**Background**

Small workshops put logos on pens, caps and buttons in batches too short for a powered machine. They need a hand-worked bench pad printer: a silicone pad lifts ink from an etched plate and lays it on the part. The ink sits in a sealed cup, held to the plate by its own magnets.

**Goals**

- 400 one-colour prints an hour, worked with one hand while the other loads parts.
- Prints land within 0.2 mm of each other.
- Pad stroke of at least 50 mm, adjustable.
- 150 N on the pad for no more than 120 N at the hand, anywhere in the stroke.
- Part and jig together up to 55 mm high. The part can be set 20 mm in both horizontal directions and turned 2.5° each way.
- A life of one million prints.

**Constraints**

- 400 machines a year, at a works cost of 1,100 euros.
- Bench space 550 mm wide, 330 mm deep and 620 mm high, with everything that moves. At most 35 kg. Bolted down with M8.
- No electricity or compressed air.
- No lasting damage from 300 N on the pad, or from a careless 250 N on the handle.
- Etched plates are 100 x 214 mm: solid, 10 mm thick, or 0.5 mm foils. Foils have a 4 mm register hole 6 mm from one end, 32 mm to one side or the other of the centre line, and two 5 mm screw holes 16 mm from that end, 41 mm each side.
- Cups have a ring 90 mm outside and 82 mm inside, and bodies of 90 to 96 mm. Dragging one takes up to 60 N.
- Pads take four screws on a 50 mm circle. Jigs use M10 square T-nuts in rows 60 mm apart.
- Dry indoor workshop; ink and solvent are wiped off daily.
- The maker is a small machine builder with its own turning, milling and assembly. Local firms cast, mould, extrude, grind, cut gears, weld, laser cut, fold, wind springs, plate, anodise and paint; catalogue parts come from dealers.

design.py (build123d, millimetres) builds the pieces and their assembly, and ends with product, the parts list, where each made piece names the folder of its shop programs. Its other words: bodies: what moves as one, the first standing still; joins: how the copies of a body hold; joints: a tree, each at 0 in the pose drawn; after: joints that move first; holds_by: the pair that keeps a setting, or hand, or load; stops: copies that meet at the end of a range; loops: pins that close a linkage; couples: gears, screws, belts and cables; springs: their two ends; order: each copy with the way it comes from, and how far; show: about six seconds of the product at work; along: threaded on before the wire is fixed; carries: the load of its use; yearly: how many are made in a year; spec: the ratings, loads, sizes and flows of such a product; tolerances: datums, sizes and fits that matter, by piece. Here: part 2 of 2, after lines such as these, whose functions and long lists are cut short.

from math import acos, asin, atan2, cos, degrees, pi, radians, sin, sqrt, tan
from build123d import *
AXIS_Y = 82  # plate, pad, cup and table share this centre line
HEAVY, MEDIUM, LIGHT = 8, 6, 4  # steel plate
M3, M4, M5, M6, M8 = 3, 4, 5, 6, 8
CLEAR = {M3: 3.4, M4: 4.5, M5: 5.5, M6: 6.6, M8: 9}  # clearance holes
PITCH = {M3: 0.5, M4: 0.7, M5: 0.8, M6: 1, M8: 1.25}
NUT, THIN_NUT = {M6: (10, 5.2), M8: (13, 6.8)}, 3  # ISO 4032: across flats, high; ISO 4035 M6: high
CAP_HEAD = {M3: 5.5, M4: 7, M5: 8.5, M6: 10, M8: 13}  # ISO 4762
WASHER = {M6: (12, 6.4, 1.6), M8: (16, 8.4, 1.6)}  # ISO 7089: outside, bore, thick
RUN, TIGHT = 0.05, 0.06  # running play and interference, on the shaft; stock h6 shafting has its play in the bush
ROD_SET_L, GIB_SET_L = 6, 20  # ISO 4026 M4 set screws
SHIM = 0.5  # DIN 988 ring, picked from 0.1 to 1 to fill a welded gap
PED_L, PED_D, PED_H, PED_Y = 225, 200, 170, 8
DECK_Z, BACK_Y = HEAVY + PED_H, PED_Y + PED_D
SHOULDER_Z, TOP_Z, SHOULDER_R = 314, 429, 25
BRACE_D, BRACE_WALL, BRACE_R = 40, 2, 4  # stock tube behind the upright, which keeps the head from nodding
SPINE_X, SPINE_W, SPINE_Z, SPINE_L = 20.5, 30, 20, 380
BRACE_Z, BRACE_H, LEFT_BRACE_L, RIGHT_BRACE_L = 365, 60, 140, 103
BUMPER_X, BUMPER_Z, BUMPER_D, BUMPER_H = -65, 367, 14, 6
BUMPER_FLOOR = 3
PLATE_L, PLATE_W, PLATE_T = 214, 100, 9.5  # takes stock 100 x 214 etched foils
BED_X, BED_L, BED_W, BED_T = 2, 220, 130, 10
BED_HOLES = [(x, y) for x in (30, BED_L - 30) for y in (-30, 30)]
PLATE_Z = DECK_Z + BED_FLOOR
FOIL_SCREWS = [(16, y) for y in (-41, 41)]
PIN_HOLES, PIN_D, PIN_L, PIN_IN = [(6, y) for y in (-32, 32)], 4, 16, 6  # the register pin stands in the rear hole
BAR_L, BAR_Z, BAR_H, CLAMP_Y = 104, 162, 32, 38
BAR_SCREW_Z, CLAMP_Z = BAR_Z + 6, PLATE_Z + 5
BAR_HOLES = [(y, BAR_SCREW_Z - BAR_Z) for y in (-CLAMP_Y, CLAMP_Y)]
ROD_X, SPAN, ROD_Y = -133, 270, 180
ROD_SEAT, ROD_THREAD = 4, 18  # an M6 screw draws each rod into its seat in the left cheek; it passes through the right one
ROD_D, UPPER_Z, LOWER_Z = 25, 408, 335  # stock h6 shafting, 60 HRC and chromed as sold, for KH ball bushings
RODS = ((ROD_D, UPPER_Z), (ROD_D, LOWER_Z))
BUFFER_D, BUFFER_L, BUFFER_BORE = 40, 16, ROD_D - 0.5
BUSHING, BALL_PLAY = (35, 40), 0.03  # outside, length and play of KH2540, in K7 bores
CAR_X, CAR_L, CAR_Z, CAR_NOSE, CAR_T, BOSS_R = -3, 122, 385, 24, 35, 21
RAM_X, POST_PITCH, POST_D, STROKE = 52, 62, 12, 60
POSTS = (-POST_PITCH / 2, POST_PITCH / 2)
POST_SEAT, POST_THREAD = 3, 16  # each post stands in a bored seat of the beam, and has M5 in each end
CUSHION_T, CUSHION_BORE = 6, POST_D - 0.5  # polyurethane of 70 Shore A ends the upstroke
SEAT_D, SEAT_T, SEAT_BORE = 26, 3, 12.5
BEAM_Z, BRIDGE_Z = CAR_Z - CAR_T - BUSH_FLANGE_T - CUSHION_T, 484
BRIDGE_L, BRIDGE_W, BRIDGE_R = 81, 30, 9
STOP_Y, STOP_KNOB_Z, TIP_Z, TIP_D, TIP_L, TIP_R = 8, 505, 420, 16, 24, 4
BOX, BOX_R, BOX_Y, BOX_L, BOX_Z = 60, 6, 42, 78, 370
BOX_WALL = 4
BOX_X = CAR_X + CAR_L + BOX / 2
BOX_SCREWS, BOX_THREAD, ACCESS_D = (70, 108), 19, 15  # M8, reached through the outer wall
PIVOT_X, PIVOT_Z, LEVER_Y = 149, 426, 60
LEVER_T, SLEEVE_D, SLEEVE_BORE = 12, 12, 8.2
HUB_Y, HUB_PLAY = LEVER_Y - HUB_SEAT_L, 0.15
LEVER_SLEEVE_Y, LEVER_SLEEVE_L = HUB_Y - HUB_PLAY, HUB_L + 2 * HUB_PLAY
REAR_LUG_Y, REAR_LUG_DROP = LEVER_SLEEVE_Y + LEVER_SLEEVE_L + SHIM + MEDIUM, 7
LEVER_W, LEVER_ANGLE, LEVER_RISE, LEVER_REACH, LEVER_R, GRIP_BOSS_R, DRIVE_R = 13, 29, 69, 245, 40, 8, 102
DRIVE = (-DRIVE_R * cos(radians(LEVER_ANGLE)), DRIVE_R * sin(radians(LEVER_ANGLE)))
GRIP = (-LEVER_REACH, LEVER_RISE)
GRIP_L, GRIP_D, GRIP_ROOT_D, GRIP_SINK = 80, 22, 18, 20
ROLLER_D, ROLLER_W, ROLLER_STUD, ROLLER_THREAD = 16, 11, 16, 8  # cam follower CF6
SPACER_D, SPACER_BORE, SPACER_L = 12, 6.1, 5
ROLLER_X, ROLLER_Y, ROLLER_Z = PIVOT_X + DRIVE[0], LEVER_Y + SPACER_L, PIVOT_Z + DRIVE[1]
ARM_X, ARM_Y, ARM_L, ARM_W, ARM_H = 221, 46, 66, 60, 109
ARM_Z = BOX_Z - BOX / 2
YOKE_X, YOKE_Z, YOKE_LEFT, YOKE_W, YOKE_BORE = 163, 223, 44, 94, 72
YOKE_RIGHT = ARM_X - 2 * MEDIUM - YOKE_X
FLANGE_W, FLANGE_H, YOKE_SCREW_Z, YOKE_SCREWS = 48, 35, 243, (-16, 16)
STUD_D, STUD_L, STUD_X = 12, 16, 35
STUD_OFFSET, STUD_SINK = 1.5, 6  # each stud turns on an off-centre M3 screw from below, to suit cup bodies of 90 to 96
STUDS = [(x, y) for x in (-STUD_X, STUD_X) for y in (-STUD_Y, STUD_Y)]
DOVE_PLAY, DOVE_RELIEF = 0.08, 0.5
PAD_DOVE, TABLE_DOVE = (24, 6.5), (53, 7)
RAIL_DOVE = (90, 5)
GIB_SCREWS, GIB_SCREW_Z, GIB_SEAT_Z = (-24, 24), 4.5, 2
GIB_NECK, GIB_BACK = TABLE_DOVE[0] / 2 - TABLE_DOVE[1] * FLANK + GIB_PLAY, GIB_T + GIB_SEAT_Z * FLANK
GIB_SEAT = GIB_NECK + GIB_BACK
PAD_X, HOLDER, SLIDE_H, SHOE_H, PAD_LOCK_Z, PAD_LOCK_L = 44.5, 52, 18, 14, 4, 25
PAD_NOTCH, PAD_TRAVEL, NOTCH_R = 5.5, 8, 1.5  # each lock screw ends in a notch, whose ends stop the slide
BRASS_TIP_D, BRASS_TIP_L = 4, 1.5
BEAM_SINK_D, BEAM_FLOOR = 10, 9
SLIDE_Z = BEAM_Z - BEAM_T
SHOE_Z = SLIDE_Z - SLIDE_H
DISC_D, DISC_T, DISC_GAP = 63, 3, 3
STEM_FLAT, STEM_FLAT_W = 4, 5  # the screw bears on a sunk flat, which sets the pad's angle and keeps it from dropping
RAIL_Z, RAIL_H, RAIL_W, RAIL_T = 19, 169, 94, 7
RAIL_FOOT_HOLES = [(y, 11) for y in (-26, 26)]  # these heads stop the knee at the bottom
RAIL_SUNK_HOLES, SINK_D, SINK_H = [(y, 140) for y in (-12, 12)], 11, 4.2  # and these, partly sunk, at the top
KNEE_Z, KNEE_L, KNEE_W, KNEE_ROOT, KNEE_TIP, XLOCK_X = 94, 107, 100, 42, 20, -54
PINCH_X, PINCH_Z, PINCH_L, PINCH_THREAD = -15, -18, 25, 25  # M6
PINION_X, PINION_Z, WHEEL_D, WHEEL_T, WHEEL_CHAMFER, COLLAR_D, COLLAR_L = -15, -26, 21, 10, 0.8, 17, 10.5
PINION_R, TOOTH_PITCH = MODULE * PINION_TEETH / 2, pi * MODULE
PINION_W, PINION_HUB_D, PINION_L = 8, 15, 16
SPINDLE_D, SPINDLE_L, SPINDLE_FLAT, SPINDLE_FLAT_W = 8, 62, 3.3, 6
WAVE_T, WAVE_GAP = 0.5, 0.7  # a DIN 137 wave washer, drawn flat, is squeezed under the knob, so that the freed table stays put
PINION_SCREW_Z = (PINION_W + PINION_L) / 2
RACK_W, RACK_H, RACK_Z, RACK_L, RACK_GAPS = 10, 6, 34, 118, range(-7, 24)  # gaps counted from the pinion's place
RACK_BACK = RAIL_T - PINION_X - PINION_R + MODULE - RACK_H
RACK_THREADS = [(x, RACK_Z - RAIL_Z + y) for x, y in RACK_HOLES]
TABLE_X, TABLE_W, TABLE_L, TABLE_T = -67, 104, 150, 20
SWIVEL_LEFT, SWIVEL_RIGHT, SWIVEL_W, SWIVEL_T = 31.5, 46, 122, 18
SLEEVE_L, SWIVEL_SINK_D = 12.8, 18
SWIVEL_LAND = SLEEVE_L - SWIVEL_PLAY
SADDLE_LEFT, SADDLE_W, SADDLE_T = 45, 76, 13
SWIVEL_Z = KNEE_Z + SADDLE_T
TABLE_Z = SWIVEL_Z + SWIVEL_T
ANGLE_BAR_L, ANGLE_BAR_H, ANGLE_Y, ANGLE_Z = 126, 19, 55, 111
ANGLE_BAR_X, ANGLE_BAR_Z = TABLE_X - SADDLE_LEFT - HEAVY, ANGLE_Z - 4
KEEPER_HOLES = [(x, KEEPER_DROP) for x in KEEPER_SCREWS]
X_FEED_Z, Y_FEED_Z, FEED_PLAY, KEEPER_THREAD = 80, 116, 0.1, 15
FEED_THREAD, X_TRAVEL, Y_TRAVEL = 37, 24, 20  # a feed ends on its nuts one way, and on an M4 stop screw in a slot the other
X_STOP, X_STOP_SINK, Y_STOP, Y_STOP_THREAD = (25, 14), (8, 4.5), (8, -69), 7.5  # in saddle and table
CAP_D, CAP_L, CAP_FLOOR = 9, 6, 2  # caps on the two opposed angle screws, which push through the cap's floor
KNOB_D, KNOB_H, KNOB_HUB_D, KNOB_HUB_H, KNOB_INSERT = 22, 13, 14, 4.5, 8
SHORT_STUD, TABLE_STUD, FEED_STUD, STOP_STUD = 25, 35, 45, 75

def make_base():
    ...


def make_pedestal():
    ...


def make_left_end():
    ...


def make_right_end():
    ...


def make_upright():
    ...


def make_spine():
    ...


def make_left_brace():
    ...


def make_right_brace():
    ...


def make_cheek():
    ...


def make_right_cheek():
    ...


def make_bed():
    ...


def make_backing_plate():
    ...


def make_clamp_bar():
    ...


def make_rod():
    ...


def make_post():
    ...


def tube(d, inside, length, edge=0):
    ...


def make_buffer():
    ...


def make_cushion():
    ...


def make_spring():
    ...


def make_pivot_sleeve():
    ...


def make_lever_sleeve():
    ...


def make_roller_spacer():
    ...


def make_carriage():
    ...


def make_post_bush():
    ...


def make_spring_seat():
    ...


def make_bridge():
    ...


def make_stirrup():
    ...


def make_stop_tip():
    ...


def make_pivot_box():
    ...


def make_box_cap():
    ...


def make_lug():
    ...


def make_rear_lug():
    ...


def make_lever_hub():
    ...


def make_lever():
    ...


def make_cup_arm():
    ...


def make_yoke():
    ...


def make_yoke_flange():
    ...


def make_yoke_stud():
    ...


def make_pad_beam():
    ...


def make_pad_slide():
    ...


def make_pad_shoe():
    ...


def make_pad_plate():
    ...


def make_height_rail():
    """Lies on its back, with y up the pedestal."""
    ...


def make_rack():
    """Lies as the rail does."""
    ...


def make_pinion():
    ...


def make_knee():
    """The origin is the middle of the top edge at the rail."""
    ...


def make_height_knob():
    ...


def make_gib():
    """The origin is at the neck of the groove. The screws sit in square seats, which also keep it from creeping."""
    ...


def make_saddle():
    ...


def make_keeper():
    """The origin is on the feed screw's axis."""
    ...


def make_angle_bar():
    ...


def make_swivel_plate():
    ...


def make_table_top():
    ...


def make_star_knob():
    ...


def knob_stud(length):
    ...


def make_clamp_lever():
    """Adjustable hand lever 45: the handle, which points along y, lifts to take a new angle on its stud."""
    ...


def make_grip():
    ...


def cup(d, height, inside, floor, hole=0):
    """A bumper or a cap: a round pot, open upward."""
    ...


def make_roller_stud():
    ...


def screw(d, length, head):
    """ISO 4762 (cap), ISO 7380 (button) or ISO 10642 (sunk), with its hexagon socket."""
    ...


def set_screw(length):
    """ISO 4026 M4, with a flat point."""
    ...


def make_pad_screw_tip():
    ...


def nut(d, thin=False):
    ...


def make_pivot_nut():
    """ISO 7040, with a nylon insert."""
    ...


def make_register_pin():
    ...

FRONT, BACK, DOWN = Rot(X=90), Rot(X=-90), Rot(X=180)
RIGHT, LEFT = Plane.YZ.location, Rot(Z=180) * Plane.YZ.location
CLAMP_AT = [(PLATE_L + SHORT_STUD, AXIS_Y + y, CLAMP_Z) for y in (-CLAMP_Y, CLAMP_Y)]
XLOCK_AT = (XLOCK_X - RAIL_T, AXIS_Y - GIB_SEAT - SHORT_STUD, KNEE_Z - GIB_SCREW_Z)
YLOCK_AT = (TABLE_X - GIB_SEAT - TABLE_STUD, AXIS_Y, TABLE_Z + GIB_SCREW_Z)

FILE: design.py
ANGLE_AT = [(TABLE_X - SWIVEL_LEFT - CAP_FLOOR - SHORT_STUD, AXIS_Y + y, ANGLE_Z) for y in (-ANGLE_Y, ANGLE_Y)]
PINCH_AT = (PINCH_X - RAIL_T, AXIS_Y + KNEE_W / 2 + WASHER[M6][2], KNEE_Z + PINCH_Z)
PINION_AT = (PINION_X - RAIL_T, AXIS_Y + PINION_W / 2, KNEE_Z + PINION_Z)

X_FEED_AT, Y_FEED_AT = (ANGLE_BAR_X, AXIS_Y, X_FEED_Z), (TABLE_X, AXIS_Y + TABLE_L / 2, Y_FEED_Z)
STOP_AT = (RAM_X, AXIS_Y + STOP_Y, STOP_KNOB_Z)
PAD_XLOCK_AT = (PAD_X, AXIS_Y - PAD_NOTCH - PAD_LOCK_L, SLIDE_Z - PAD_LOCK_Z)
PAD_YLOCK_AT = (PAD_X - PAD_NOTCH - PAD_LOCK_L, AXIS_Y, SHOE_Z + PAD_LOCK_Z)
STEM_LOCK_AT = (PAD_X, AXIS_Y - STEM_FLAT - PAD_LOCK_L, SHOE_Z - SHOE_H / 2)

if __name__ == "__main__":
    brace_y = BACK_Y + HEAVY + BRACE_D / 2
    pad_locks = [Pos(PAD_XLOCK_AT) * FRONT, Pos(PAD_YLOCK_AT) * LEFT, Pos(STEM_LOCK_AT) * FRONT]
    studs = [Pos(YOKE_X + x, AXIS_Y + y, YOKE_Z) * Rot(Z=degrees(atan2(y, x))) for x, y in STUDS]
    gibs = [Pos(XLOCK_X - RAIL_T, AXIS_Y - GIB_NECK, KNEE_Z) * Rot(Z=90) * DOWN, Pos(TABLE_X - GIB_NECK, AXIS_Y, TABLE_Z)]
    feeds = [Pos(X_FEED_AT) * LEFT, Pos(Y_FEED_AT) * Rot(Z=180) * FRONT]
    pinion, knee_front = Pos(PINION_AT) * FRONT, Pos(Z=(PINION_W + KNEE_W) / 2)
    short_knobs = [*(Pos(at) * RIGHT for at in CLAMP_AT), Pos(XLOCK_AT) * FRONT, *(Pos(at) * LEFT for at in ANGLE_AT)]
    posts = [Pos(RAM_X + x, AXIS_Y) for x in POSTS]
    rail = Pos(0, AXIS_Y, RAIL_Z) * LEFT
    grip = Pos(PIVOT_X + GRIP[0], LEVER_Y, PIVOT_Z + GRIP[1]) * FRONT
    roller = Pos(ROLLER_X, ROLLER_Y, ROLLER_Z) * BACK
    swivel = Pos(TABLE_X, AXIS_Y, SWIVEL_Z)
    knob = make_star_knob()
    assembly = Compound(children=[
        Location() * make_base(),  # Base-1
        Pos(0, PED_Y, HEAVY) * make_pedestal(),  # Pedestal-1
        Pos(0, AXIS_Y, HEAVY) * RIGHT * make_left_end(),  # Left end-1
        Pos(PED_L - MEDIUM, AXIS_Y, HEAVY) * RIGHT * make_right_end(),  # Right end-1
        Pos(0, BACK_Y + HEAVY) * FRONT * make_upright(),  # Upright-1
        Pos(SPINE_X, brace_y, SPINE_Z) * make_spine(),  # Spine-1
        Pos(SPINE_X - SPINE_W / 2, brace_y, BRACE_Z) * Rot(Y=-90) * make_left_brace(),  # Left brace-1
        Pos(SPINE_X + SPINE_W / 2, brace_y, BRACE_Z) * Rot(Y=90) * make_right_brace(),  # Right brace-1
        Pos(ROD_X - HEAVY, BACK_Y, SHOULDER_Z) * RIGHT * make_cheek(),  # Cheek-1
        Pos(ROD_X + SPAN, BACK_Y, SHOULDER_Z) * RIGHT * make_right_cheek(),  # Right cheek-1
        Pos(BUMPER_X, BACK_Y, BUMPER_Z) * FRONT * cup(BUMPER_D, BUMPER_H, 8, BUMPER_FLOOR, CLEAR[M4]),  # Bumper-1
        Pos(BUMPER_X, BACK_Y - BUMPER_FLOOR, BUMPER_Z) * FRONT * screw(M4, 10, "button"),  # Bumper screw-1
        Pos(BED_X, AXIS_Y, DECK_Z) * make_bed(),  # Bed-1
        *[Pos(BED_X + x, AXIS_Y + y, PLATE_Z) * screw(M4, 8, "sunk") for x, y in BED_HOLES],  # Bed screw

        Pos(0, AXIS_Y, PLATE_Z) * make_backing_plate(),  # Backing plate-1
        *[Pos(x, AXIS_Y + y, PLATE_Z + PLATE_T) * screw(M5, 8, "button") for x, y in FOIL_SCREWS],  # Foil screw
        Pos(0, AXIS_Y, PLATE_Z + PLATE_T - PIN_IN) * Pos(PIN_HOLES[1]) * make_register_pin(),  # Register pin-1
        Pos(PED_L, AXIS_Y, BAR_Z) * RIGHT * make_clamp_bar(),  # Clamp bar-1
        *[Pos(PED_L + MEDIUM, AXIS_Y + y, BAR_SCREW_Z) * RIGHT * screw(M5, 12, "cap") for y, _ in BAR_HOLES],  # Bar screw
        *[place * knob for place in short_knobs],  # Star knob
        *[place * knob_stud(SHORT_STUD) for place in short_knobs],  # Star knob stud
        *[Pos(ROD_X - ROD_SEAT, ROD_Y, z) * RIGHT * make_rod() for _, z in RODS],  # Rod
        *[Pos(ROD_X - HEAVY, ROD_Y, z) * LEFT * screw(M6, 20, "button") for _, z in RODS],  # Rod screw
        *[Pos(ROD_X + SPAN + HEAVY / 2, ROD_Y - d / 2 - ROD_SET_L, z) * FRONT * set_screw(ROD_SET_L) for d, z in RODS],  # Rod set screw
        *[Pos(x, ROD_Y, UPPER_Z) * RIGHT * make_buffer() for x in (ROD_X, ROD_X + SPAN - BUFFER_L)],  # Buffer
        Pos(CAR_X, AXIS_Y, CAR_Z) * make_carriage(),  # Carriage-1
        *[Pos(x, ROD_Y, z) * way * tube(BUSHING[0], ROD_D + BALL_PLAY, BUSHING[1]) for x, way in ((CAR_X, RIGHT), (CAR_X + CAR_L, LEFT)) for _, z in RODS],  # Ball bushing
        *[at * Pos(Z=BEAM_Z + CUSHION_T) * make_post_bush() for at in posts],  # Post bush
        *[at * Pos(Z=BEAM_Z) * make_cushion() for at in posts],  # Cushion
        *[at * Pos(Z=CAR_Z) * make_spring_seat() for at in posts],  # Spring seat
        *[at * Pos(Z=CAR_Z + SEAT_T) * make_spring() for at in posts],  # Spring
        *[at * Pos(Z=BEAM_Z - POST_SEAT) * make_post() for at in posts],  # Post
        *[at * Pos(Z=BEAM_Z - BEAM_FLOOR) * DOWN * screw(M5, 20, "cap") for at in posts],  # Beam screw
        *[at * Pos(Z=BRIDGE_Z + MEDIUM) * screw(M5, 16, "cap") for at in posts],  # Bridge screw
        Pos(RAM_X, AXIS_Y, BRIDGE_Z) * make_bridge(),  # Bridge-1
        Pos(RAM_X, AXIS_Y - BRIDGE_W / 2, BRIDGE_Z) * make_stirrup(),  # Stirrup-1
        Pos(STOP_AT) * knob,  # Stop knob-1
        Pos(STOP_AT) * knob_stud(STOP_STUD),  # Stop knob stud-1
        Pos(RAM_X, AXIS_Y + STOP_Y, BRIDGE_Z + MEDIUM) * nut(M6),  # Lock nut-1
        Pos(RAM_X, AXIS_Y + STOP_Y, TIP_Z) * make_stop_tip(),  # Stop tip-1
        Pos(BOX_X, BOX_Y, BOX_Z) * make_pivot_box(),  # Pivot box-1
        Pos(BOX_X, BOX_Y, BOX_Z) * FRONT * make_box_cap(),  # Box cap-1
        *[Pos(CAR_X + CAR_L + BOX_WALL, y, BOX_Z) * RIGHT * screw(M8, 20, "cap") for y in BOX_SCREWS],  # Box screw
        Pos(PIVOT_X, LEVER_SLEEVE_Y, PIVOT_Z) * FRONT * make_lug(),  # Lug-1
        Pos(PIVOT_X, REAR_LUG_Y, PIVOT_Z) * FRONT * make_rear_lug(),  # Rear lug-1
        Pos(PIVOT_X, LEVER_SLEEVE_Y, PIVOT_Z) * BACK * make_lever_sleeve(),  # Lever sleeve-1
        Pos(PIVOT_X, REAR_LUG_Y - MEDIUM, PIVOT_Z) * FRONT * tube(14, 8.1, SHIM),  # Pivot shim-1
        Pos(PIVOT_X, LEVER_SLEEVE_Y - MEDIUM, PIVOT_Z) * FRONT * screw(M8, 55, "button"),  # Pivot screw-1
        Pos(PIVOT_X, REAR_LUG_Y, PIVOT_Z) * BACK * make_pivot_nut(),  # Pivot nut-1
        Pos(PIVOT_X, HUB_Y, PIVOT_Z) * BACK * make_lever_hub(),  # Lever hub-1
        Pos(PIVOT_X, LEVER_Y, PIVOT_Z) * FRONT * make_lever(),  # Lever-1
        grip * Pos(Z=LEVER_T) * make_grip(),  # Grip-1
        grip * Pos(Z=LEVER_T + GRIP_L - GRIP_SINK) * screw(M8, 80, "cap"),  # Grip screw-1
        grip * DOWN * nut(M8),  # Grip nut-1
        roller * Pos(Z=-SPACER_L) * make_roller_spacer(),  # Roller spacer-1
        roller * make_roller_stud(),  # Roller stud-1
        roller * Pos(Z=0.65) * tube(ROLLER_D, 8 + RUN, ROLLER_W - 0.1, 0.3),  # Roller-1
        Pos(ARM_X, ARM_Y, ARM_Z) * make_cup_arm(),  # Cup arm-1
        Pos(YOKE_X, AXIS_Y, YOKE_Z) * make_yoke(),  # Yoke-1
        Pos(YOKE_X + YOKE_RIGHT, AXIS_Y, YOKE_Z) * RIGHT * make_yoke_flange(),  # Yoke flange-1
        *[at * Pos(-STUD_OFFSET, 0, -STUD_L) * make_yoke_stud() for at in studs],  # Yoke stud
        *[at * Pos(Z=STUD_SINK - STUD_L) * DOWN * screw(M3, 16, "cap") for at in studs],  # Stud screw
        *[Pos(ARM_X, AXIS_Y + y, YOKE_SCREW_Z) * RIGHT * tube(*WASHER[M6]) for y in YOKE_SCREWS],  # Yoke washer
        *[Pos(ARM_X + WASHER[M6][2], AXIS_Y + y, YOKE_SCREW_Z) * RIGHT * screw(M6, 14, "cap") for y in YOKE_SCREWS],  # Yoke screw
        Pos(RAM_X, AXIS_Y, SLIDE_Z) * make_pad_beam(),  # Pad beam-1
        Pos(PAD_X, AXIS_Y, SHOE_Z) * make_pad_slide(),  # Pad slide-1
        Pos(PAD_X, AXIS_Y, SHOE_Z) * make_pad_shoe(),  # Pad shoe-1
        Pos(PAD_X, AXIS_Y, SHOE_Z - SHOE_H - DISC_GAP - DISC_T) * make_pad_plate(),  # Pad plate-1
        *[at * screw(M5, PAD_LOCK_L - BRASS_TIP_L, "cap") for at in pad_locks],  # Pad screw
        *[at * make_pad_screw_tip() for at in pad_locks],  # Pad screw tip
        rail * make_height_rail(),  # Height rail-1
        *[rail * Pos(x, y, RAIL_T + RAIL_DOVE[1]) * screw(M6, 20, "cap") for x, y in RAIL_FOOT_HOLES],  # Rail stop screw
        *[rail * Pos(x, y, RAIL_T + RAIL_DOVE[1] - SINK_H) * screw(M6, 14, "cap") for x, y in RAIL_SUNK_HOLES],  # Rail screw
        rail * Pos(0, RACK_Z - RAIL_Z, RACK_BACK) * make_rack(),  # Rack-1
        *[rail * Pos(x, y, RACK_BACK + RACK_H) * screw(M3, 12, "sunk") for x, y in RACK_THREADS],  # Rack screw
        Pos(-RAIL_T, AXIS_Y, KNEE_Z) * make_knee(),  # Knee-1
        pinion * make_pinion(),  # Pinion-1
        pinion * Pos(0, -SPINDLE_FLAT - M4, PINION_SCREW_Z) * FRONT * set_screw(M4),  # Pinion screw-1
        pinion * knee_front * tube(*WASHER[M8][:2], WAVE_T),  # Wave washer-1
        pinion * knee_front * Pos(Z=WAVE_GAP) * make_height_knob(),  # Height knob-1
        Pos(PINCH_AT) * FRONT * tube(*WASHER[M6]),  # Clamp washer-1
        Pos(PINCH_AT) * BACK * make_clamp_lever(),  # Clamp lever-1
        Pos(PINCH_AT) * BACK * knob_stud(PINCH_L),  # Clamp lever stud-1
        *[at * make_gib() for at in gibs],  # Gib
        *[at * Pos(-GIB_BACK - GIB_SET_L, y, GIB_SCREW_Z) * LEFT * set_screw(GIB_SET_L) for at in gibs for y in GIB_SCREWS],  # Gib screw
        *[at * make_keeper() for at in feeds],  # Keeper
        *[at * Pos(Z=LIGHT + FEED_PLAY) * knob for at in feeds],  # Feed knob
        *[at * Pos(Z=LIGHT + FEED_PLAY) * knob_stud(FEED_STUD) for at in feeds],  # Feed knob stud
        *[at * Pos(Z=-n * THIN_NUT) * nut(M6, thin=True) for at in feeds for n in (1, 2)],  # Feed nut
        *[feeds[1] * Pos(x, y, LIGHT) * screw(M5, 16, "button") for x, y in KEEPER_HOLES],  # Keeper screw
        Pos(TABLE_X, AXIS_Y, KNEE_Z) * make_saddle(),  # Saddle-1
        Pos(TABLE_X, AXIS_Y, SWIVEL_Z - X_STOP_SINK[1]) * Pos(X_STOP) * screw(M4, 20, "cap"),  # Saddle stop screw-1
        Pos(TABLE_X - SADDLE_LEFT, AXIS_Y, ANGLE_BAR_Z) * LEFT * make_angle_bar(),  # Angle bar-1
        *[feeds[0] * Pos(x, y, LIGHT) * screw(M5, 25, "cap") for x, y in KEEPER_HOLES],  # Angle bar screw
        *[Pos(at) * RIGHT * nut(M6, thin=True) for at in ANGLE_AT],  # Knob nut
        *[Pos(at) * Pos(X=SHORT_STUD + CAP_FLOOR) * LEFT * cup(CAP_D, CAP_L, M6, CAP_FLOOR) for at in ANGLE_AT],  # Thrust cap
        swivel * make_swivel_plate(),  # Swivel plate-1
        swivel * make_pivot_sleeve(),  # Pivot sleeve-1
        swivel * Pos(Z=SLEEVE_L) * tube(*WASHER[M8]),  # Swivel washer-1
        swivel * Pos(Z=SLEEVE_L + WASHER[M8][2]) * screw(M8, 30, "cap"),  # Swivel screw-1
        Pos(TABLE_X, AXIS_Y, TABLE_Z) * make_table_top(),  # Table top-1
        Pos(TABLE_X, AXIS_Y, TABLE_Z + TABLE_DOVE[1] + DOVE_RELIEF) * Pos(Y_STOP) * DOWN * screw(M4, 6, "cap"),  # Table stop screw-1
        Pos(YLOCK_AT) * LEFT * knob,  # Table knob-1
        Pos(YLOCK_AT) * LEFT * knob_stud(TABLE_STUD),  # Table knob stud-1
    ])

# Travels
TRAVERSE = [ROD_X + BUFFER_L - CAR_X, ROD_X + SPAN - BUFFER_L - CAR_X - CAR_L]
SET_STROKE = TIP_Z - CAR_Z
FULL_SWING, SET_SWING = (LEVER_ANGLE - degrees(asin((DRIVE[1] - stroke) / DRIVE_R)) for stroke in (STROKE, SET_STROKE))
STOP_HEAD_Z = RAIL_Z + RAIL_FOOT_HOLES[0][1] + CAP_HEAD[M6] / 2
KNEE_DROP = KNEE_Z - KNEE_ROOT + (RAIL_DOVE[1] + DOVE_RELIEF) * (KNEE_ROOT - KNEE_TIP) / KNEE_L - STOP_HEAD_Z
KNEE_RISE = RAIL_Z + RAIL_SUNK_HOLES[0][1] - CAP_HEAD[M6] / 2 - KNEE_Z + TABLE_DOVE[1] + DOVE_RELIEF
RACK_RATIO, FEED_RATIO = -radians(PINION_R), PITCH[M6] / 360  # mm a degree
X_FEED, Y_FEED = [2 * THIN_NUT + RAIL_T + KNEE_L + ANGLE_BAR_X, X_TRAVEL], [2 * THIN_NUT - (TABLE_L - SWIVEL_W) / 2, Y_TRAVEL]
STOP_IN, STOP_OUT = 360 * (STOP_KNOB_Z - BRIDGE_Z - MEDIUM - NUT[M6][1]), 360 * (BRIDGE_Z - TIP_Z - TIP_L)
SLACK, LEVER_SLACK = 360, 120  # a lock is freed by one turn, the clamp lever by a third
SWIVEL = 2.9  # one angle screw backs out as the other follows the plate in, until its nut meets the angle bar
ANGLE_IN, ANGLE_OUT = 360 * (ANGLE_BAR_X - ANGLE_AT[0][0] - THIN_NUT), 360 * (SADDLE_LEFT - SWIVEL_LEFT - CAP_L)

X, Y, Z, NX, NY, NZ = [1, 0, 0], [0, 1, 0], [0, 0, 1], [-1, 0, 0], [0, -1, 0], [0, 0, -1]
STEEL, STRUCTURAL, ALU, FREE_CUTTING = "mild steel S235", "structural steel S355", "aluminium 6061-T6", "free-cutting steel 11SMnPb30"
SHAFTING, BEARING_STEEL, BRASS = "hardened shaft steel", "bearing steel 100Cr6", "brass C360"
ANGLE_JOINTS = ("front angle screw", "rear angle screw")
PAINT, ZINC, ANODISED, BLACK = "#bcbec1 paint", "zinc steel", "aluminium", "blackened steel"


def copies(name, count):
    return [f"{name}-{n + 1}" for n in range(count)]


def made(material, finish, *names):
    return {name: {"folder": name.lower().replace(" ", "_"), "material": material, "finish": finish} for name in names}


def thread(d, start, end, male=False):
    return {"male": male, "d": d, "pitch": PITCH[d], "from": [0, 0, start], "to": [0, 0, end]}


def star_knob(name, length):
    unit = f"star knob {KNOB_D} with stud M6 x {length}"
    return {name: {"bought": unit, "finish": "black plastic", "material": "PA6-GF30"},
            f"{name} stud": {"bought": unit, "finish": ZINC, "material": "steel", "threads": [thread(M6, 0, -length, True)]}}


def knob_copies(name, n=1):
    return [f"{name}-{n}", f"{name} stud-{n}"]


def hand_screw(name, on, at, way, d, length):
    """A screw that is tight as drawn, and backs out of its thread."""
    return {"name": name, "type": "screw", "on": on, "moves": name, "at": at, "axis": way, "pitch": PITCH[d],
            "range": [0, 360 * length / PITCH[d]], "comes_out": True}


def pad_screw(n):
    return [f"Pad screw-{n}", f"Pad screw tip-{n}"]


def feed_knob(n):
    return [*knob_copies("Feed knob", n), f"Feed nut-{2 * n - 1}", f"Feed nut-{2 * n}"]


def knob_hinge(name, on, at, way, turns, **more):
    return {"name": name, "type": "hinge", "on": on, "moves": name, "at": at, "axis": way, "range": turns, **more}


def slide(name, on, moves, at, way, travel, **more):
    return {"name": name, "type": "slide", "on": on, "moves": moves, "at": at, "axis": way, "range": travel, **more}


def put(names, way, travel):
    return {"put": names if isinstance(names, list) else [names], "from": way, "travel": travel}


def group(name, first, *steps):
    return {"group": name, "steps": [{"put": first if isinstance(first, list) else [first]}, *steps]}


def feed_group(n):
    """Keeper, knob and nuts go together before the stud is wound into its thread."""
    way = (X, NY)[n - 1]
    return group(f"feed {n}", knob_copies("Feed knob", n), put(f"Keeper-{n}", way, 50), *(put(name, way, 50) for name in feed_knob(n)[2:]))


product = {
    "name": "Manual pad printer",
    "yearly": 400,
    "pieces": {
        **made(STEEL, PAINT, "Base", "Pedestal", "Left end", "Right end", "Upright", "Spine", "Left brace", "Right brace", "Cheek", "Right cheek",
               "Clamp bar", "Pivot box", "Box cap", "Lug", "Rear lug", "Cup arm", "Yoke", "Yoke flange"),
        **made(STEEL, ZINC, "Bridge", "Keeper"),
        **made(STRUCTURAL, ZINC, "Angle bar", "Stirrup"),
        **made(STEEL, BLACK, "Bed"),
        **made("steel C45", BLACK, "Rack"),
        **made("steel C45", "steel", "Backing plate"),

        **made(STRUCTURAL, "chrome", "Lever"),
        **made(SHAFTING, "chrome", "Rod", "Post", "Lever sleeve"),  # chromed as sold
        **made(ALU, ANODISED, "Carriage", "Pad beam", "Pad slide", "Pad shoe", "Pad plate", "Height rail", "Knee",
               "Saddle", "Swivel plate", "Table top"),
        **made(FREE_CUTTING, ZINC, "Spring seat", "Roller spacer", "Height knob", "Yoke stud"),
        **made("phosphor bronze", "bronze", "Post bush", "Pivot sleeve", "Lever hub"),
        **made(BRASS, "brass", "Pinion", "Gib"),
        **made("spring steel", ZINC, "Spring"),

        **made("acetal (POM)", "#e6e4b4 plastic", "Stop tip"),
        **made("TPU", "#c9ac10 plastic", "Buffer"),
        **made("TPU", "#5e3326 plastic", "Cushion"),
        **star_knob("Star knob", SHORT_STUD), **star_knob("Table knob", TABLE_STUD), **star_knob("Stop knob", STOP_STUD),
        **star_knob("Feed knob", FEED_STUD),
        "Clamp lever": {"bought": f"adjustable hand lever 45 with stud M6 x {PINCH_L}", "finish": "black paint", "material": "zinc"},
        "Clamp lever stud": {"bought": f"adjustable hand lever 45 with stud M6 x {PINCH_L}", "finish": BLACK, "material": "steel",
                             "threads": [thread(M6, 0, -PINCH_L, True)]},
        "Pad screw": {"bought": f"cap screw M5 x {PAD_LOCK_L} with brass tip", "finish": BLACK, "material": "steel",
                      "threads": [thread(M5, 0, BRASS_TIP_L - PAD_LOCK_L, True)]},
        "Pad screw tip": {"bought": f"cap screw M5 x {PAD_LOCK_L} with brass tip", "finish": "brass", "material": BRASS},
        "Grip": {"bought": f"tapered handle {GRIP_D} x {GRIP_L}, bored for M8", "finish": "black plastic", "material": "PA6-GF30"},
        "Bumper": {"bought": "screw-on rubber bumper 14 x 6", "finish": "black rubber", "material": "rubber"},
        "Thrust cap": {"bought": "screw-on thrust cap M6", "finish": "black plastic", "material": "acetal (POM)", "threads": [thread(M6, CAP_FLOOR, CAP_L)]},
        "Pivot shim": {"bought": "shim ring DIN 988 8 x 14 x 0.5", "finish": "steel", "material": "steel"},
        "Ball bushing": {"bought": "linear ball bushing KH2540", "finish": "steel", "material": "steel", "grams": 66},
        "Roller": {"bought": "cam follower CF6", "finish": "steel", "material": BEARING_STEEL},
        "Roller stud": {"bought": "cam follower CF6", "finish": "steel", "material": BEARING_STEEL, "threads": [thread(M6, ROLLER_THREAD - ROLLER_STUD, -ROLLER_STUD, True)]},
        **{name: {"bought": size, "finish": BLACK} for name, size in {
            "Bed screw": "ISO10642 M4x8", "Foil screw": "ISO7380 M5x8", "Bar screw": "ISO4762 M5x12", "Beam screw": "ISO4762 M5x20",
            "Bridge screw": "ISO4762 M5x16", "Box screw": "ISO4762 M8x20", "Yoke screw": "ISO4762 M6x14", "Rack screw": "ISO10642 M3x12",
            "Rail stop screw": "ISO4762 M6x20", "Rail screw": "ISO4762 M6x14", "Angle bar screw": "ISO4762 M5x25",
            "Swivel screw": "ISO4762 M8x30", "Saddle stop screw": "ISO4762 M4x20", "Pinion screw": "ISO4026 M4x4", "Rod set screw": f"ISO4026 M4x{ROD_SET_L}"}.items()},
        **{name: {"bought": size, "finish": ZINC} for name, size in {
            "Bumper screw": "ISO7380 M4x10", "Rod screw": "ISO7380 M6x20", "Pivot screw": "ISO7380 M8x55", "Grip screw": "ISO4762 M8x80",
            "Stud screw": "ISO4762 M3x16", "Keeper screw": "ISO7380 M5x16", "Gib screw": f"ISO4026 M4x{GIB_SET_L}",
            "Pivot nut": "ISO7040 M8", "Grip nut": "ISO4032 M8", "Lock nut": "ISO4032 M6", "Knob nut": "ISO4035 M6", "Feed nut": "ISO4035 M6",
            "Yoke washer": "ISO7089 M6", "Clamp washer": "ISO7089 M6", "Swivel washer": "ISO7089 M8", "Wave washer": "DIN137 M8",
            "Table stop screw": "ISO4762 M4x6", "Register pin": "ISO2338 4x16"}.items()},
    },
    "bodies": {
        "frame": ["Base-1"],
        "carriage": ["Carriage-1", *copies("Ball bushing", 4), *copies("Post bush", 2),
                     *copies("Spring seat", 2), *copies("Spring", 2), "Pivot box-1", "Box cap-1", *copies("Box screw", 2),
                     "Lug-1", "Rear lug-1", "Lever sleeve-1", "Pivot shim-1", "Pivot screw-1", "Pivot nut-1", "Cup arm-1",
                     "Yoke-1", "Yoke flange-1", *copies("Yoke stud", 4), *copies("Stud screw", 4),
                     *copies("Yoke washer", 2), *copies("Yoke screw", 2)],  # the yoke sets 3 up or down in its slots
        "lever": ["Lever-1", "Lever hub-1", "Grip-1", "Grip screw-1", "Grip nut-1", "Roller spacer-1", "Roller stud-1"],
        "roller": ["Roller-1"],
        "ram": ["Pad beam-1", *copies("Post", 2), *copies("Cushion", 2), *copies("Beam screw", 2), *copies("Bridge screw", 2), "Bridge-1", "Stirrup-1"],
        "depth stop": [*knob_copies("Stop knob"), "Stop tip-1"],
        "lock nut": ["Lock nut-1"],
        "pad slide": ["Pad slide-1"],
        "pad shoe": ["Pad shoe-1", "Pad plate-1", *pad_screw(3)],  # the screw frees the plate for a pad change
        "pad x lock": pad_screw(1),
        "pad y lock": pad_screw(2),
        "plate": ["Backing plate-1", "Register pin-1", *copies("Foil screw", 2)],
        "front clamp": knob_copies("Star knob", 1),
        "rear clamp": knob_copies("Star knob", 2),
        "knee": ["Knee-1", "Wave washer-1", "Clamp washer-1", "Gib-1", "Gib screw-1", "Gib screw-2"],
        "height knob": ["Height knob-1", "Pinion-1", "Pinion screw-1"],
        "height lock": knob_copies("Clamp lever"),
        "saddle": ["Saddle-1", "Saddle stop screw-1", "Angle bar-1", "Keeper-1", *copies("Angle bar screw", 2),
                   "Pivot sleeve-1", "Swivel washer-1", "Swivel screw-1"],
        "x feed": feed_knob(1),
        "x lock": knob_copies("Star knob", 3),
        # A nut is jammed under each of these knobs, and ends its way in at the angle bar
        "front angle screw": [*knob_copies("Star knob", 4), "Knob nut-1", "Thrust cap-1"],
        "rear angle screw": [*knob_copies("Star knob", 5), "Knob nut-2", "Thrust cap-2"],
        "swivel plate": ["Swivel plate-1"],
        "table": ["Table top-1", "Table stop screw-1", "Gib-2", "Gib screw-3", "Gib screw-4", "Keeper-2", *copies("Keeper screw", 2)],
        "y feed": feed_knob(2),
        "y lock": knob_copies("Table knob"),
    },
    "joins": [
        # MIG fillet welds; the left cheek is held square by two jig bars that are screwed into its rod seats
        *[[a, b, "weld"] for a, b in (
            ("Pedestal-1", "Base-1"), ("Upright-1", "Base-1"), ("Upright-1", "Pedestal-1"), ("Cheek-1", "Upright-1"),
            ("Right cheek-1", "Upright-1"), ("Box cap-1", "Pivot box-1"), ("Lug-1", "Pivot box-1"), ("Rear lug-1", "Pivot box-1"),
            ("Cup arm-1", "Pivot box-1"), ("Yoke flange-1", "Yoke-1"), ("Stirrup-1", "Bridge-1"))],
        *[[end, other, "weld"] for end in ("Left end-1", "Right end-1") for other in ("Pedestal-1", "Base-1", "Upright-1")],
        ["Spine-1", "Upright-1", "weld"], *[[name, other, "weld"] for name in ("Left brace-1", "Right brace-1") for other in ("Spine-1", "Upright-1")],
        # The ball bushings are oversize as sold and close in their bores; they are drawn as fitted
        *[[bush, "Carriage-1", "press"] for bush in copies("Ball bushing", 4) + copies("Post bush", 2)],
        *[[buffer, "Rod-1", "press"] for buffer in copies("Buffer", 2)],
        *[[cushion, post, "press"] for cushion, post in zip(copies("Cushion", 2), copies("Post", 2))],
        ["Register pin-1", "Backing plate-1", "press"], ["Lever hub-1", "Lever-1", "press"],
        # The reamer goes through the post bushes and the lever hub again once they are pressed in
        # The stop tip is tapped 0.1 undersize, and grips its stud like a nylon-insert nut
    ],
    "joints": [
        slide("traverse", "frame", "carriage", [CAR_X + CAR_L / 2, ROD_Y, UPPER_Z], X, TRAVERSE),
        {"name": "lever", "type": "hinge", "on": "carriage", "moves": "lever", "at": [PIVOT_X, LEVER_Y - LEVER_T / 2, PIVOT_Z], "axis": NY,
         "range": [0, FULL_SWING], "after": {"depth stop": 360 * (STROKE - SET_STROKE)}, "holds_by": "hand"},
        {"name": "roller", "type": "hinge", "on": "lever", "moves": "roller", "at": [ROLLER_X, ROLLER_Y + ROLLER_W / 2, ROLLER_Z], "axis": Y},
        slide("press", "carriage", "ram", [RAM_X, AXIS_Y, CAR_Z], NZ, [0, STROKE]),
        {"name": "depth stop", "type": "screw", "on": "ram", "moves": "depth stop", "at": STOP_AT, "axis": Z, "pitch": PITCH[M6],
         "range": [-STOP_IN, STOP_OUT], "after": {"lock nut": STOP_IN}, "holds_by": ["Lock nut-1", "Bridge-1"]},
        {"name": "lock nut", "type": "screw", "on": "depth stop", "moves": "lock nut", "at": STOP_AT, "axis": Z, "pitch": PITCH[M6],
         "range": [0, STOP_IN]},
        slide("pad x", "ram", "pad slide", [PAD_X, AXIS_Y, SLIDE_Z], X, [-PAD_TRAVEL, PAD_TRAVEL],
              after={"pad x lock": SLACK}, holds_by=["Pad screw tip-1", "Pad beam-1"]),
        slide("pad y", "pad slide", "pad shoe", [PAD_X, AXIS_Y, SHOE_Z], Y, [-PAD_TRAVEL, PAD_TRAVEL],
              after={"pad y lock": SLACK}, holds_by=["Pad screw tip-2", "Pad shoe-1"]),
        hand_screw("pad x lock", "pad slide", PAD_XLOCK_AT, NY, M5, HOLDER / 2 - PAD_NOTCH),
        hand_screw("pad y lock", "pad slide", PAD_YLOCK_AT, NX, M5, HOLDER / 2 - PAD_NOTCH),
        hand_screw("front clamp", "frame", CLAMP_AT[0], X, M6, PED_L + MEDIUM - PLATE_L),
        hand_screw("rear clamp", "frame", CLAMP_AT[1], X, M6, PED_L + MEDIUM - PLATE_L),
        # Both clamp knobs hold the plate. With a cup on it, the yoke comes off first
        slide("plate", "frame", "plate", [PLATE_L / 2, AXIS_Y, PLATE_Z], Z, [0, BED_T], comes_out=True,
              after={"front clamp": SLACK, "rear clamp": SLACK}, holds_by=["Star knob stud-1", "Backing plate-1"]),
        slide("height", "frame", "knee", [-RAIL_T, AXIS_Y, KNEE_Z], Z, [-KNEE_DROP, KNEE_RISE],
              after={"height lock": LEVER_SLACK}, holds_by=["Knee-1", "Height rail-1"]),
        knob_hinge("height knob", "knee", PINION_AT, NY, [KNEE_RISE / RACK_RATIO, -KNEE_DROP / RACK_RATIO],
                   after={"height lock": LEVER_SLACK}, holds_by=["Wave washer-1", "Height knob-1"]),
        # Half a turn is all that the clamp lever has room for, unless its handle is set anew
        {"name": "height lock", "type": "screw", "on": "knee", "moves": "height lock", "at": PINCH_AT, "axis": Y, "pitch": PITCH[M6], "range": [0, 180]},
        slide("table x", "knee", "saddle", [TABLE_X, AXIS_Y, KNEE_Z], NX, X_FEED, after={"x lock": SLACK}, holds_by=["Gib-1", "Saddle-1"]),
        knob_hinge("x feed", "saddle", X_FEED_AT, NX, [end / FEED_RATIO for end in X_FEED], after={"x lock": SLACK}),
        hand_screw("x lock", "knee", XLOCK_AT, NY, M6, KNEE_W / 2 - GIB_SEAT),
        # Both thrust caps hold the swivel plate, and push it round as their screws turn
        {"name": "swivel", "type": "hinge", "on": "saddle", "moves": "swivel plate", "at": [TABLE_X, AXIS_Y, SWIVEL_Z], "axis": Z,
         "range": [-SWIVEL, SWIVEL], "after": {name: ANGLE_OUT for name in ANGLE_JOINTS},
         "holds_by": ["Thrust cap-1", "Swivel plate-1"]},
        *[{"name": name, "type": "screw", "on": "saddle", "moves": name, "at": at, "axis": NX, "pitch": PITCH[M6],
           "range": [-ANGLE_IN, ANGLE_OUT], "after": {other: ANGLE_OUT, "swivel": swing}}
          for name, other, at, swing in zip(ANGLE_JOINTS, ANGLE_JOINTS[::-1], ANGLE_AT, (SWIVEL, -SWIVEL))],
        slide("table y", "swivel plate", "table", [TABLE_X, AXIS_Y, TABLE_Z], Y, Y_FEED,
              after={"y lock": SLACK}, holds_by=["Gib-2", "Swivel plate-1"]),
        knob_hinge("y feed", "table", Y_FEED_AT, Y, [end / FEED_RATIO for end in Y_FEED], after={"y lock": SLACK}),
        hand_screw("y lock", "table", YLOCK_AT, NX, M6, TABLE_W / 2 - GIB_SEAT),
    ],
    "couples": [
        {"follows": "height", "drive": "height knob", "ratio": RACK_RATIO, "between": ["Rack-1", "Pinion-1"]},
        {"follows": "table x", "drive": "x feed", "ratio": FEED_RATIO, "between": ["Knee-1", "Feed knob stud-1"]},
        {"follows": "table y", "drive": "y feed", "ratio": FEED_RATIO, "between": ["Swivel plate-1", "Feed knob stud-2"]},
    ],
    "loops": [{"between": ["ram", "roller"], "type": "slot", "along": X, "at": [ROLLER_X, ROLLER_Y + ROLLER_W / 2, ROLLER_Z], "axis": Y}],
    "stops": [
        {"joint": "traverse", "at": TRAVERSE[0], "between": ["Carriage-1", "Buffer-1"]},
        {"joint": "traverse", "at": TRAVERSE[1], "between": ["Carriage-1", "Buffer-2"]},
        {"joint": "lever", "at": 0, "between": ["Cushion-1", "Post bush-1"]},
        {"joint": "lever", "at": FULL_SWING, "between": ["Stop tip-1", "Carriage-1"]},
        {"joint": "height", "at": -KNEE_DROP, "between": ["Knee-1", "Rail stop screw-1"]},
        {"joint": "height", "at": KNEE_RISE, "between": ["Knee-1", "Rail screw-1"]},
        {"joint": "table x", "at": X_FEED[0], "between": ["Feed nut-2", "Knee-1"]},
        {"joint": "table x", "at": X_FEED[1], "between": ["Saddle stop screw-1", "Knee-1"]},
        {"joint": "table y", "at": Y_FEED[1], "between": ["Table stop screw-1", "Swivel plate-1"]},
        {"joint": "table y", "at": Y_FEED[0], "between": ["Feed nut-4", "Swivel plate-1"]},
        *[{"joint": name, "at": -ANGLE_IN, "between": [jam, "Angle bar-1"]} for name, jam in zip(ANGLE_JOINTS, copies("Knob nut", 2))],
        *[{"joint": name, "at": ANGLE_OUT, "between": [cap, "Angle bar-1"]} for name, cap in zip(ANGLE_JOINTS, copies("Thrust cap", 2))],
        *[{"joint": "pad x", "at": at, "between": ["Pad screw-1", "Pad beam-1"]} for at in (-PAD_TRAVEL, PAD_TRAVEL)],
        *[{"joint": "pad y", "at": at, "between": ["Pad screw-2", "Pad shoe-1"]} for at in (-PAD_TRAVEL, PAD_TRAVEL)],
    ],
    "springs": [{"copy": name, "from": ["carriage", [RAM_X + x, AXIS_Y, CAR_Z + SEAT_T]], "to": ["ram", [RAM_X + x, AXIS_Y, BRIDGE_Z]]}
                for name, x in zip(copies("Spring", 2), POSTS)],
    "order": [
        {"put": ["Base-1"]}, put("Pedestal-1", Z, 30), put("Left end-1", NX, 30), put("Right end-1", X, 30),
        put("Upright-1", Y, 30), put("Spine-1", Y, 30), put(["Left brace-1", "Right brace-1"], Y, 50), put(["Cheek-1", "Right cheek-1"], NY, 30),
        put("Bumper-1", NY, 20), put("Bumper screw-1", NY, 20),
        group("rail", "Height rail-1", put("Rack-1", NX, 20), put(copies("Rack screw", 2), NX, 20)),
        put("@rail", NX, 30), put(copies("Rail stop screw", 2), NX, 30),
        put("Knee-1", Z, 150), put(copies("Rail screw", 2), NX, 30), put("Clamp washer-1", Y, 20), put(knob_copies("Clamp lever"), Y, 30),
        {"put": ["Pinion-1"], "path": [[-2.5, 0, 0], [0, 0, -30]]}, put("Wave washer-1", NY, 20), put("Height knob-1", NY, 70), put("Pinion screw-1", NZ, 20),
        put("Bed-1", Z, 30), put(copies("Bed screw", 4), Z, 20),
        group("plate", "Backing plate-1", put(["Register pin-1", *copies("Foil screw", 2)], Z, 20)), put("@plate", Z, 30),
        put("Clamp bar-1", X, 20), put(copies("Bar screw", 2), X, 20),
        put(knob_copies("Star knob", 1), X, 30), put(knob_copies("Star knob", 2), X, 30),
        group("front knob", knob_copies("Star knob", 4), put("Knob nut-1", X, 30)),
        group("rear knob", knob_copies("Star knob", 5), put("Knob nut-2", X, 30)),
        put("Saddle-1", NX, 110), put("Gib-1", NX, 100), put(["Gib screw-1", "Gib screw-2"], NY, 30), put(knob_copies("Star knob", 3), NY, 30),
        put("Saddle stop screw-1", Z, 30), put("Angle bar-1", NX, 20), feed_group(1), put("@feed 1", NX, 45), put(copies("Angle bar screw", 2), NX, 30),
        put("@front knob", NX, 30), put("@rear knob", NX, 30), put(copies("Thrust cap", 2), X, 10),
        put("Swivel plate-1", Z, 30), put("Pivot sleeve-1", Z, 30), put("Swivel washer-1", Z, 30), put("Swivel screw-1", Z, 45),
        put("Table top-1", NY, 150), put("Gib-2", NY, 120), put(["Gib screw-3", "Gib screw-4"], NX, 30), put(knob_copies("Table knob"), NX, 40),
        put("Table stop screw-1", NZ, 15), feed_group(2), put("@feed 2", Y, 45), put(copies("Keeper screw", 2), Y, 20),
        group("bracket", "Pivot box-1", put("Rear lug-1", Z, 20), put("Lug-1", Z, 20), put("Box cap-1", NY, 20), put("Cup arm-1", NZ, 20)),
        group("bridge", "Bridge-1", put("Stirrup-1", NZ, 20)),
        group("head", "Carriage-1",
              put(["Ball bushing-1", "Ball bushing-2"], NX, 50), put(["Ball bushing-3", "Ball bushing-4"], X, 50),
              put(copies("Post bush", 2), NZ, 45), put("@bracket", X, 20), put(copies("Box screw", 2), X, 90),
              # Both ends of the posts are tightened last, against each other, with the posts in their bushes
              put(copies("Post", 2), NZ, 160), put(copies("Cushion", 2), NZ, 20), put("Pad beam-1", NZ, 20), put(copies("Beam screw", 2), NZ, 40),
              put(copies("Spring seat", 2), Z, 110), put(copies("Spring", 2), Z, 110), put("@bridge", Z, 30), put(copies("Bridge screw", 2), Z, 25)),
        # The rods go in through the right cheek, and pick up buffers and head on their way
        put("@head", NY, 80), put("Rod-2", X, 290), put(copies("Buffer", 2), Z, 50), put("Rod-1", X, 290),
        put(copies("Rod screw", 2), NX, 30), put(copies("Rod set screw", 2), NY, 20),
        group("lever", "Lever-1", put("Lever hub-1", Y, 20), put("Lever sleeve-1", NY, 35),
              put("Grip-1", NY, 20), put("Grip screw-1", NY, 100), put("Grip nut-1", Y, 20)),
        put("@lever", Z, 50), put("Pivot shim-1", Z, 40), put("Pivot screw-1", NY, 60), put("Pivot nut-1", Y, 20),
        put("Roller spacer-1", Y, 50), put(["Roller stud-1", "Roller-1"], Y, 60),
        group("stop", knob_copies("Stop knob"), put("Lock nut-1", NZ, 75)), put("@stop", Z, 75), put("Stop tip-1", NZ, 15),
        put("Pad slide-1", NX, 80), put(pad_screw(1), NY, 30), put("Pad shoe-1", NY, 60), put(pad_screw(2), NX, 30),
        put("Pad plate-1", NZ, 20), put(pad_screw(3), NY, 30),
        group("yoke", "Yoke-1", put("Yoke flange-1", X, 20), put(copies("Yoke stud", 4), NZ, 20), put(copies("Stud screw", 4), NZ, 25)),
        put("@yoke", NY, 110), put(copies("Yoke washer", 2), X, 20), put(copies("Yoke screw", 2), X, 20),
    ],
    # Take up ink from the plate, carry it over to the table, print, and return
    "show": [
        {"move": {"traverse": TRAVERSE[1]}, "seconds": 0.3},
        {"move": {"lever": SET_SWING}, "seconds": 0.8}, {"move": {"lever": 0}, "seconds": 0.7},
        {"move": {"traverse": TRAVERSE[0]}, "seconds": 1.3},
        {"move": {"lever": SET_SWING}, "seconds": 0.8}, {"move": {"lever": 0}, "seconds": 0.7},
        {"move": {"traverse": 0}, "seconds": 1.3},
    ],
    # The two lengths that set the swivel's end play
    "tolerances": {
        "Pivot sleeve": {"features": [{"at": [(SLEEVE_D + SLEEVE_BORE) / 4, 0, SLEEVE_L], "place": 0.03}]},
        "Swivel plate": {"features": [{"at": [(SLEEVE_D + SWIVEL_SINK_D) / 4, 0, SWIVEL_LAND], "place": 0.05}]},
    },
    "carries": [{"on": ["Table top-1"], "newtons": 300}],
    "spec": {
        "size": [400, None, 490],
        "grams": 31000,
        "work": [{"drive": "lever", "by": "hand", "out": "press", "travel": STROKE, "newtons": 150}],
        # A hand's full force on the grip, and the rated force on the pad
        "loads": [{"joint": "lever", "newtons": 250}, {"on": "Pad plate-1", "newtons": 300, "way": Z}],
    },
}
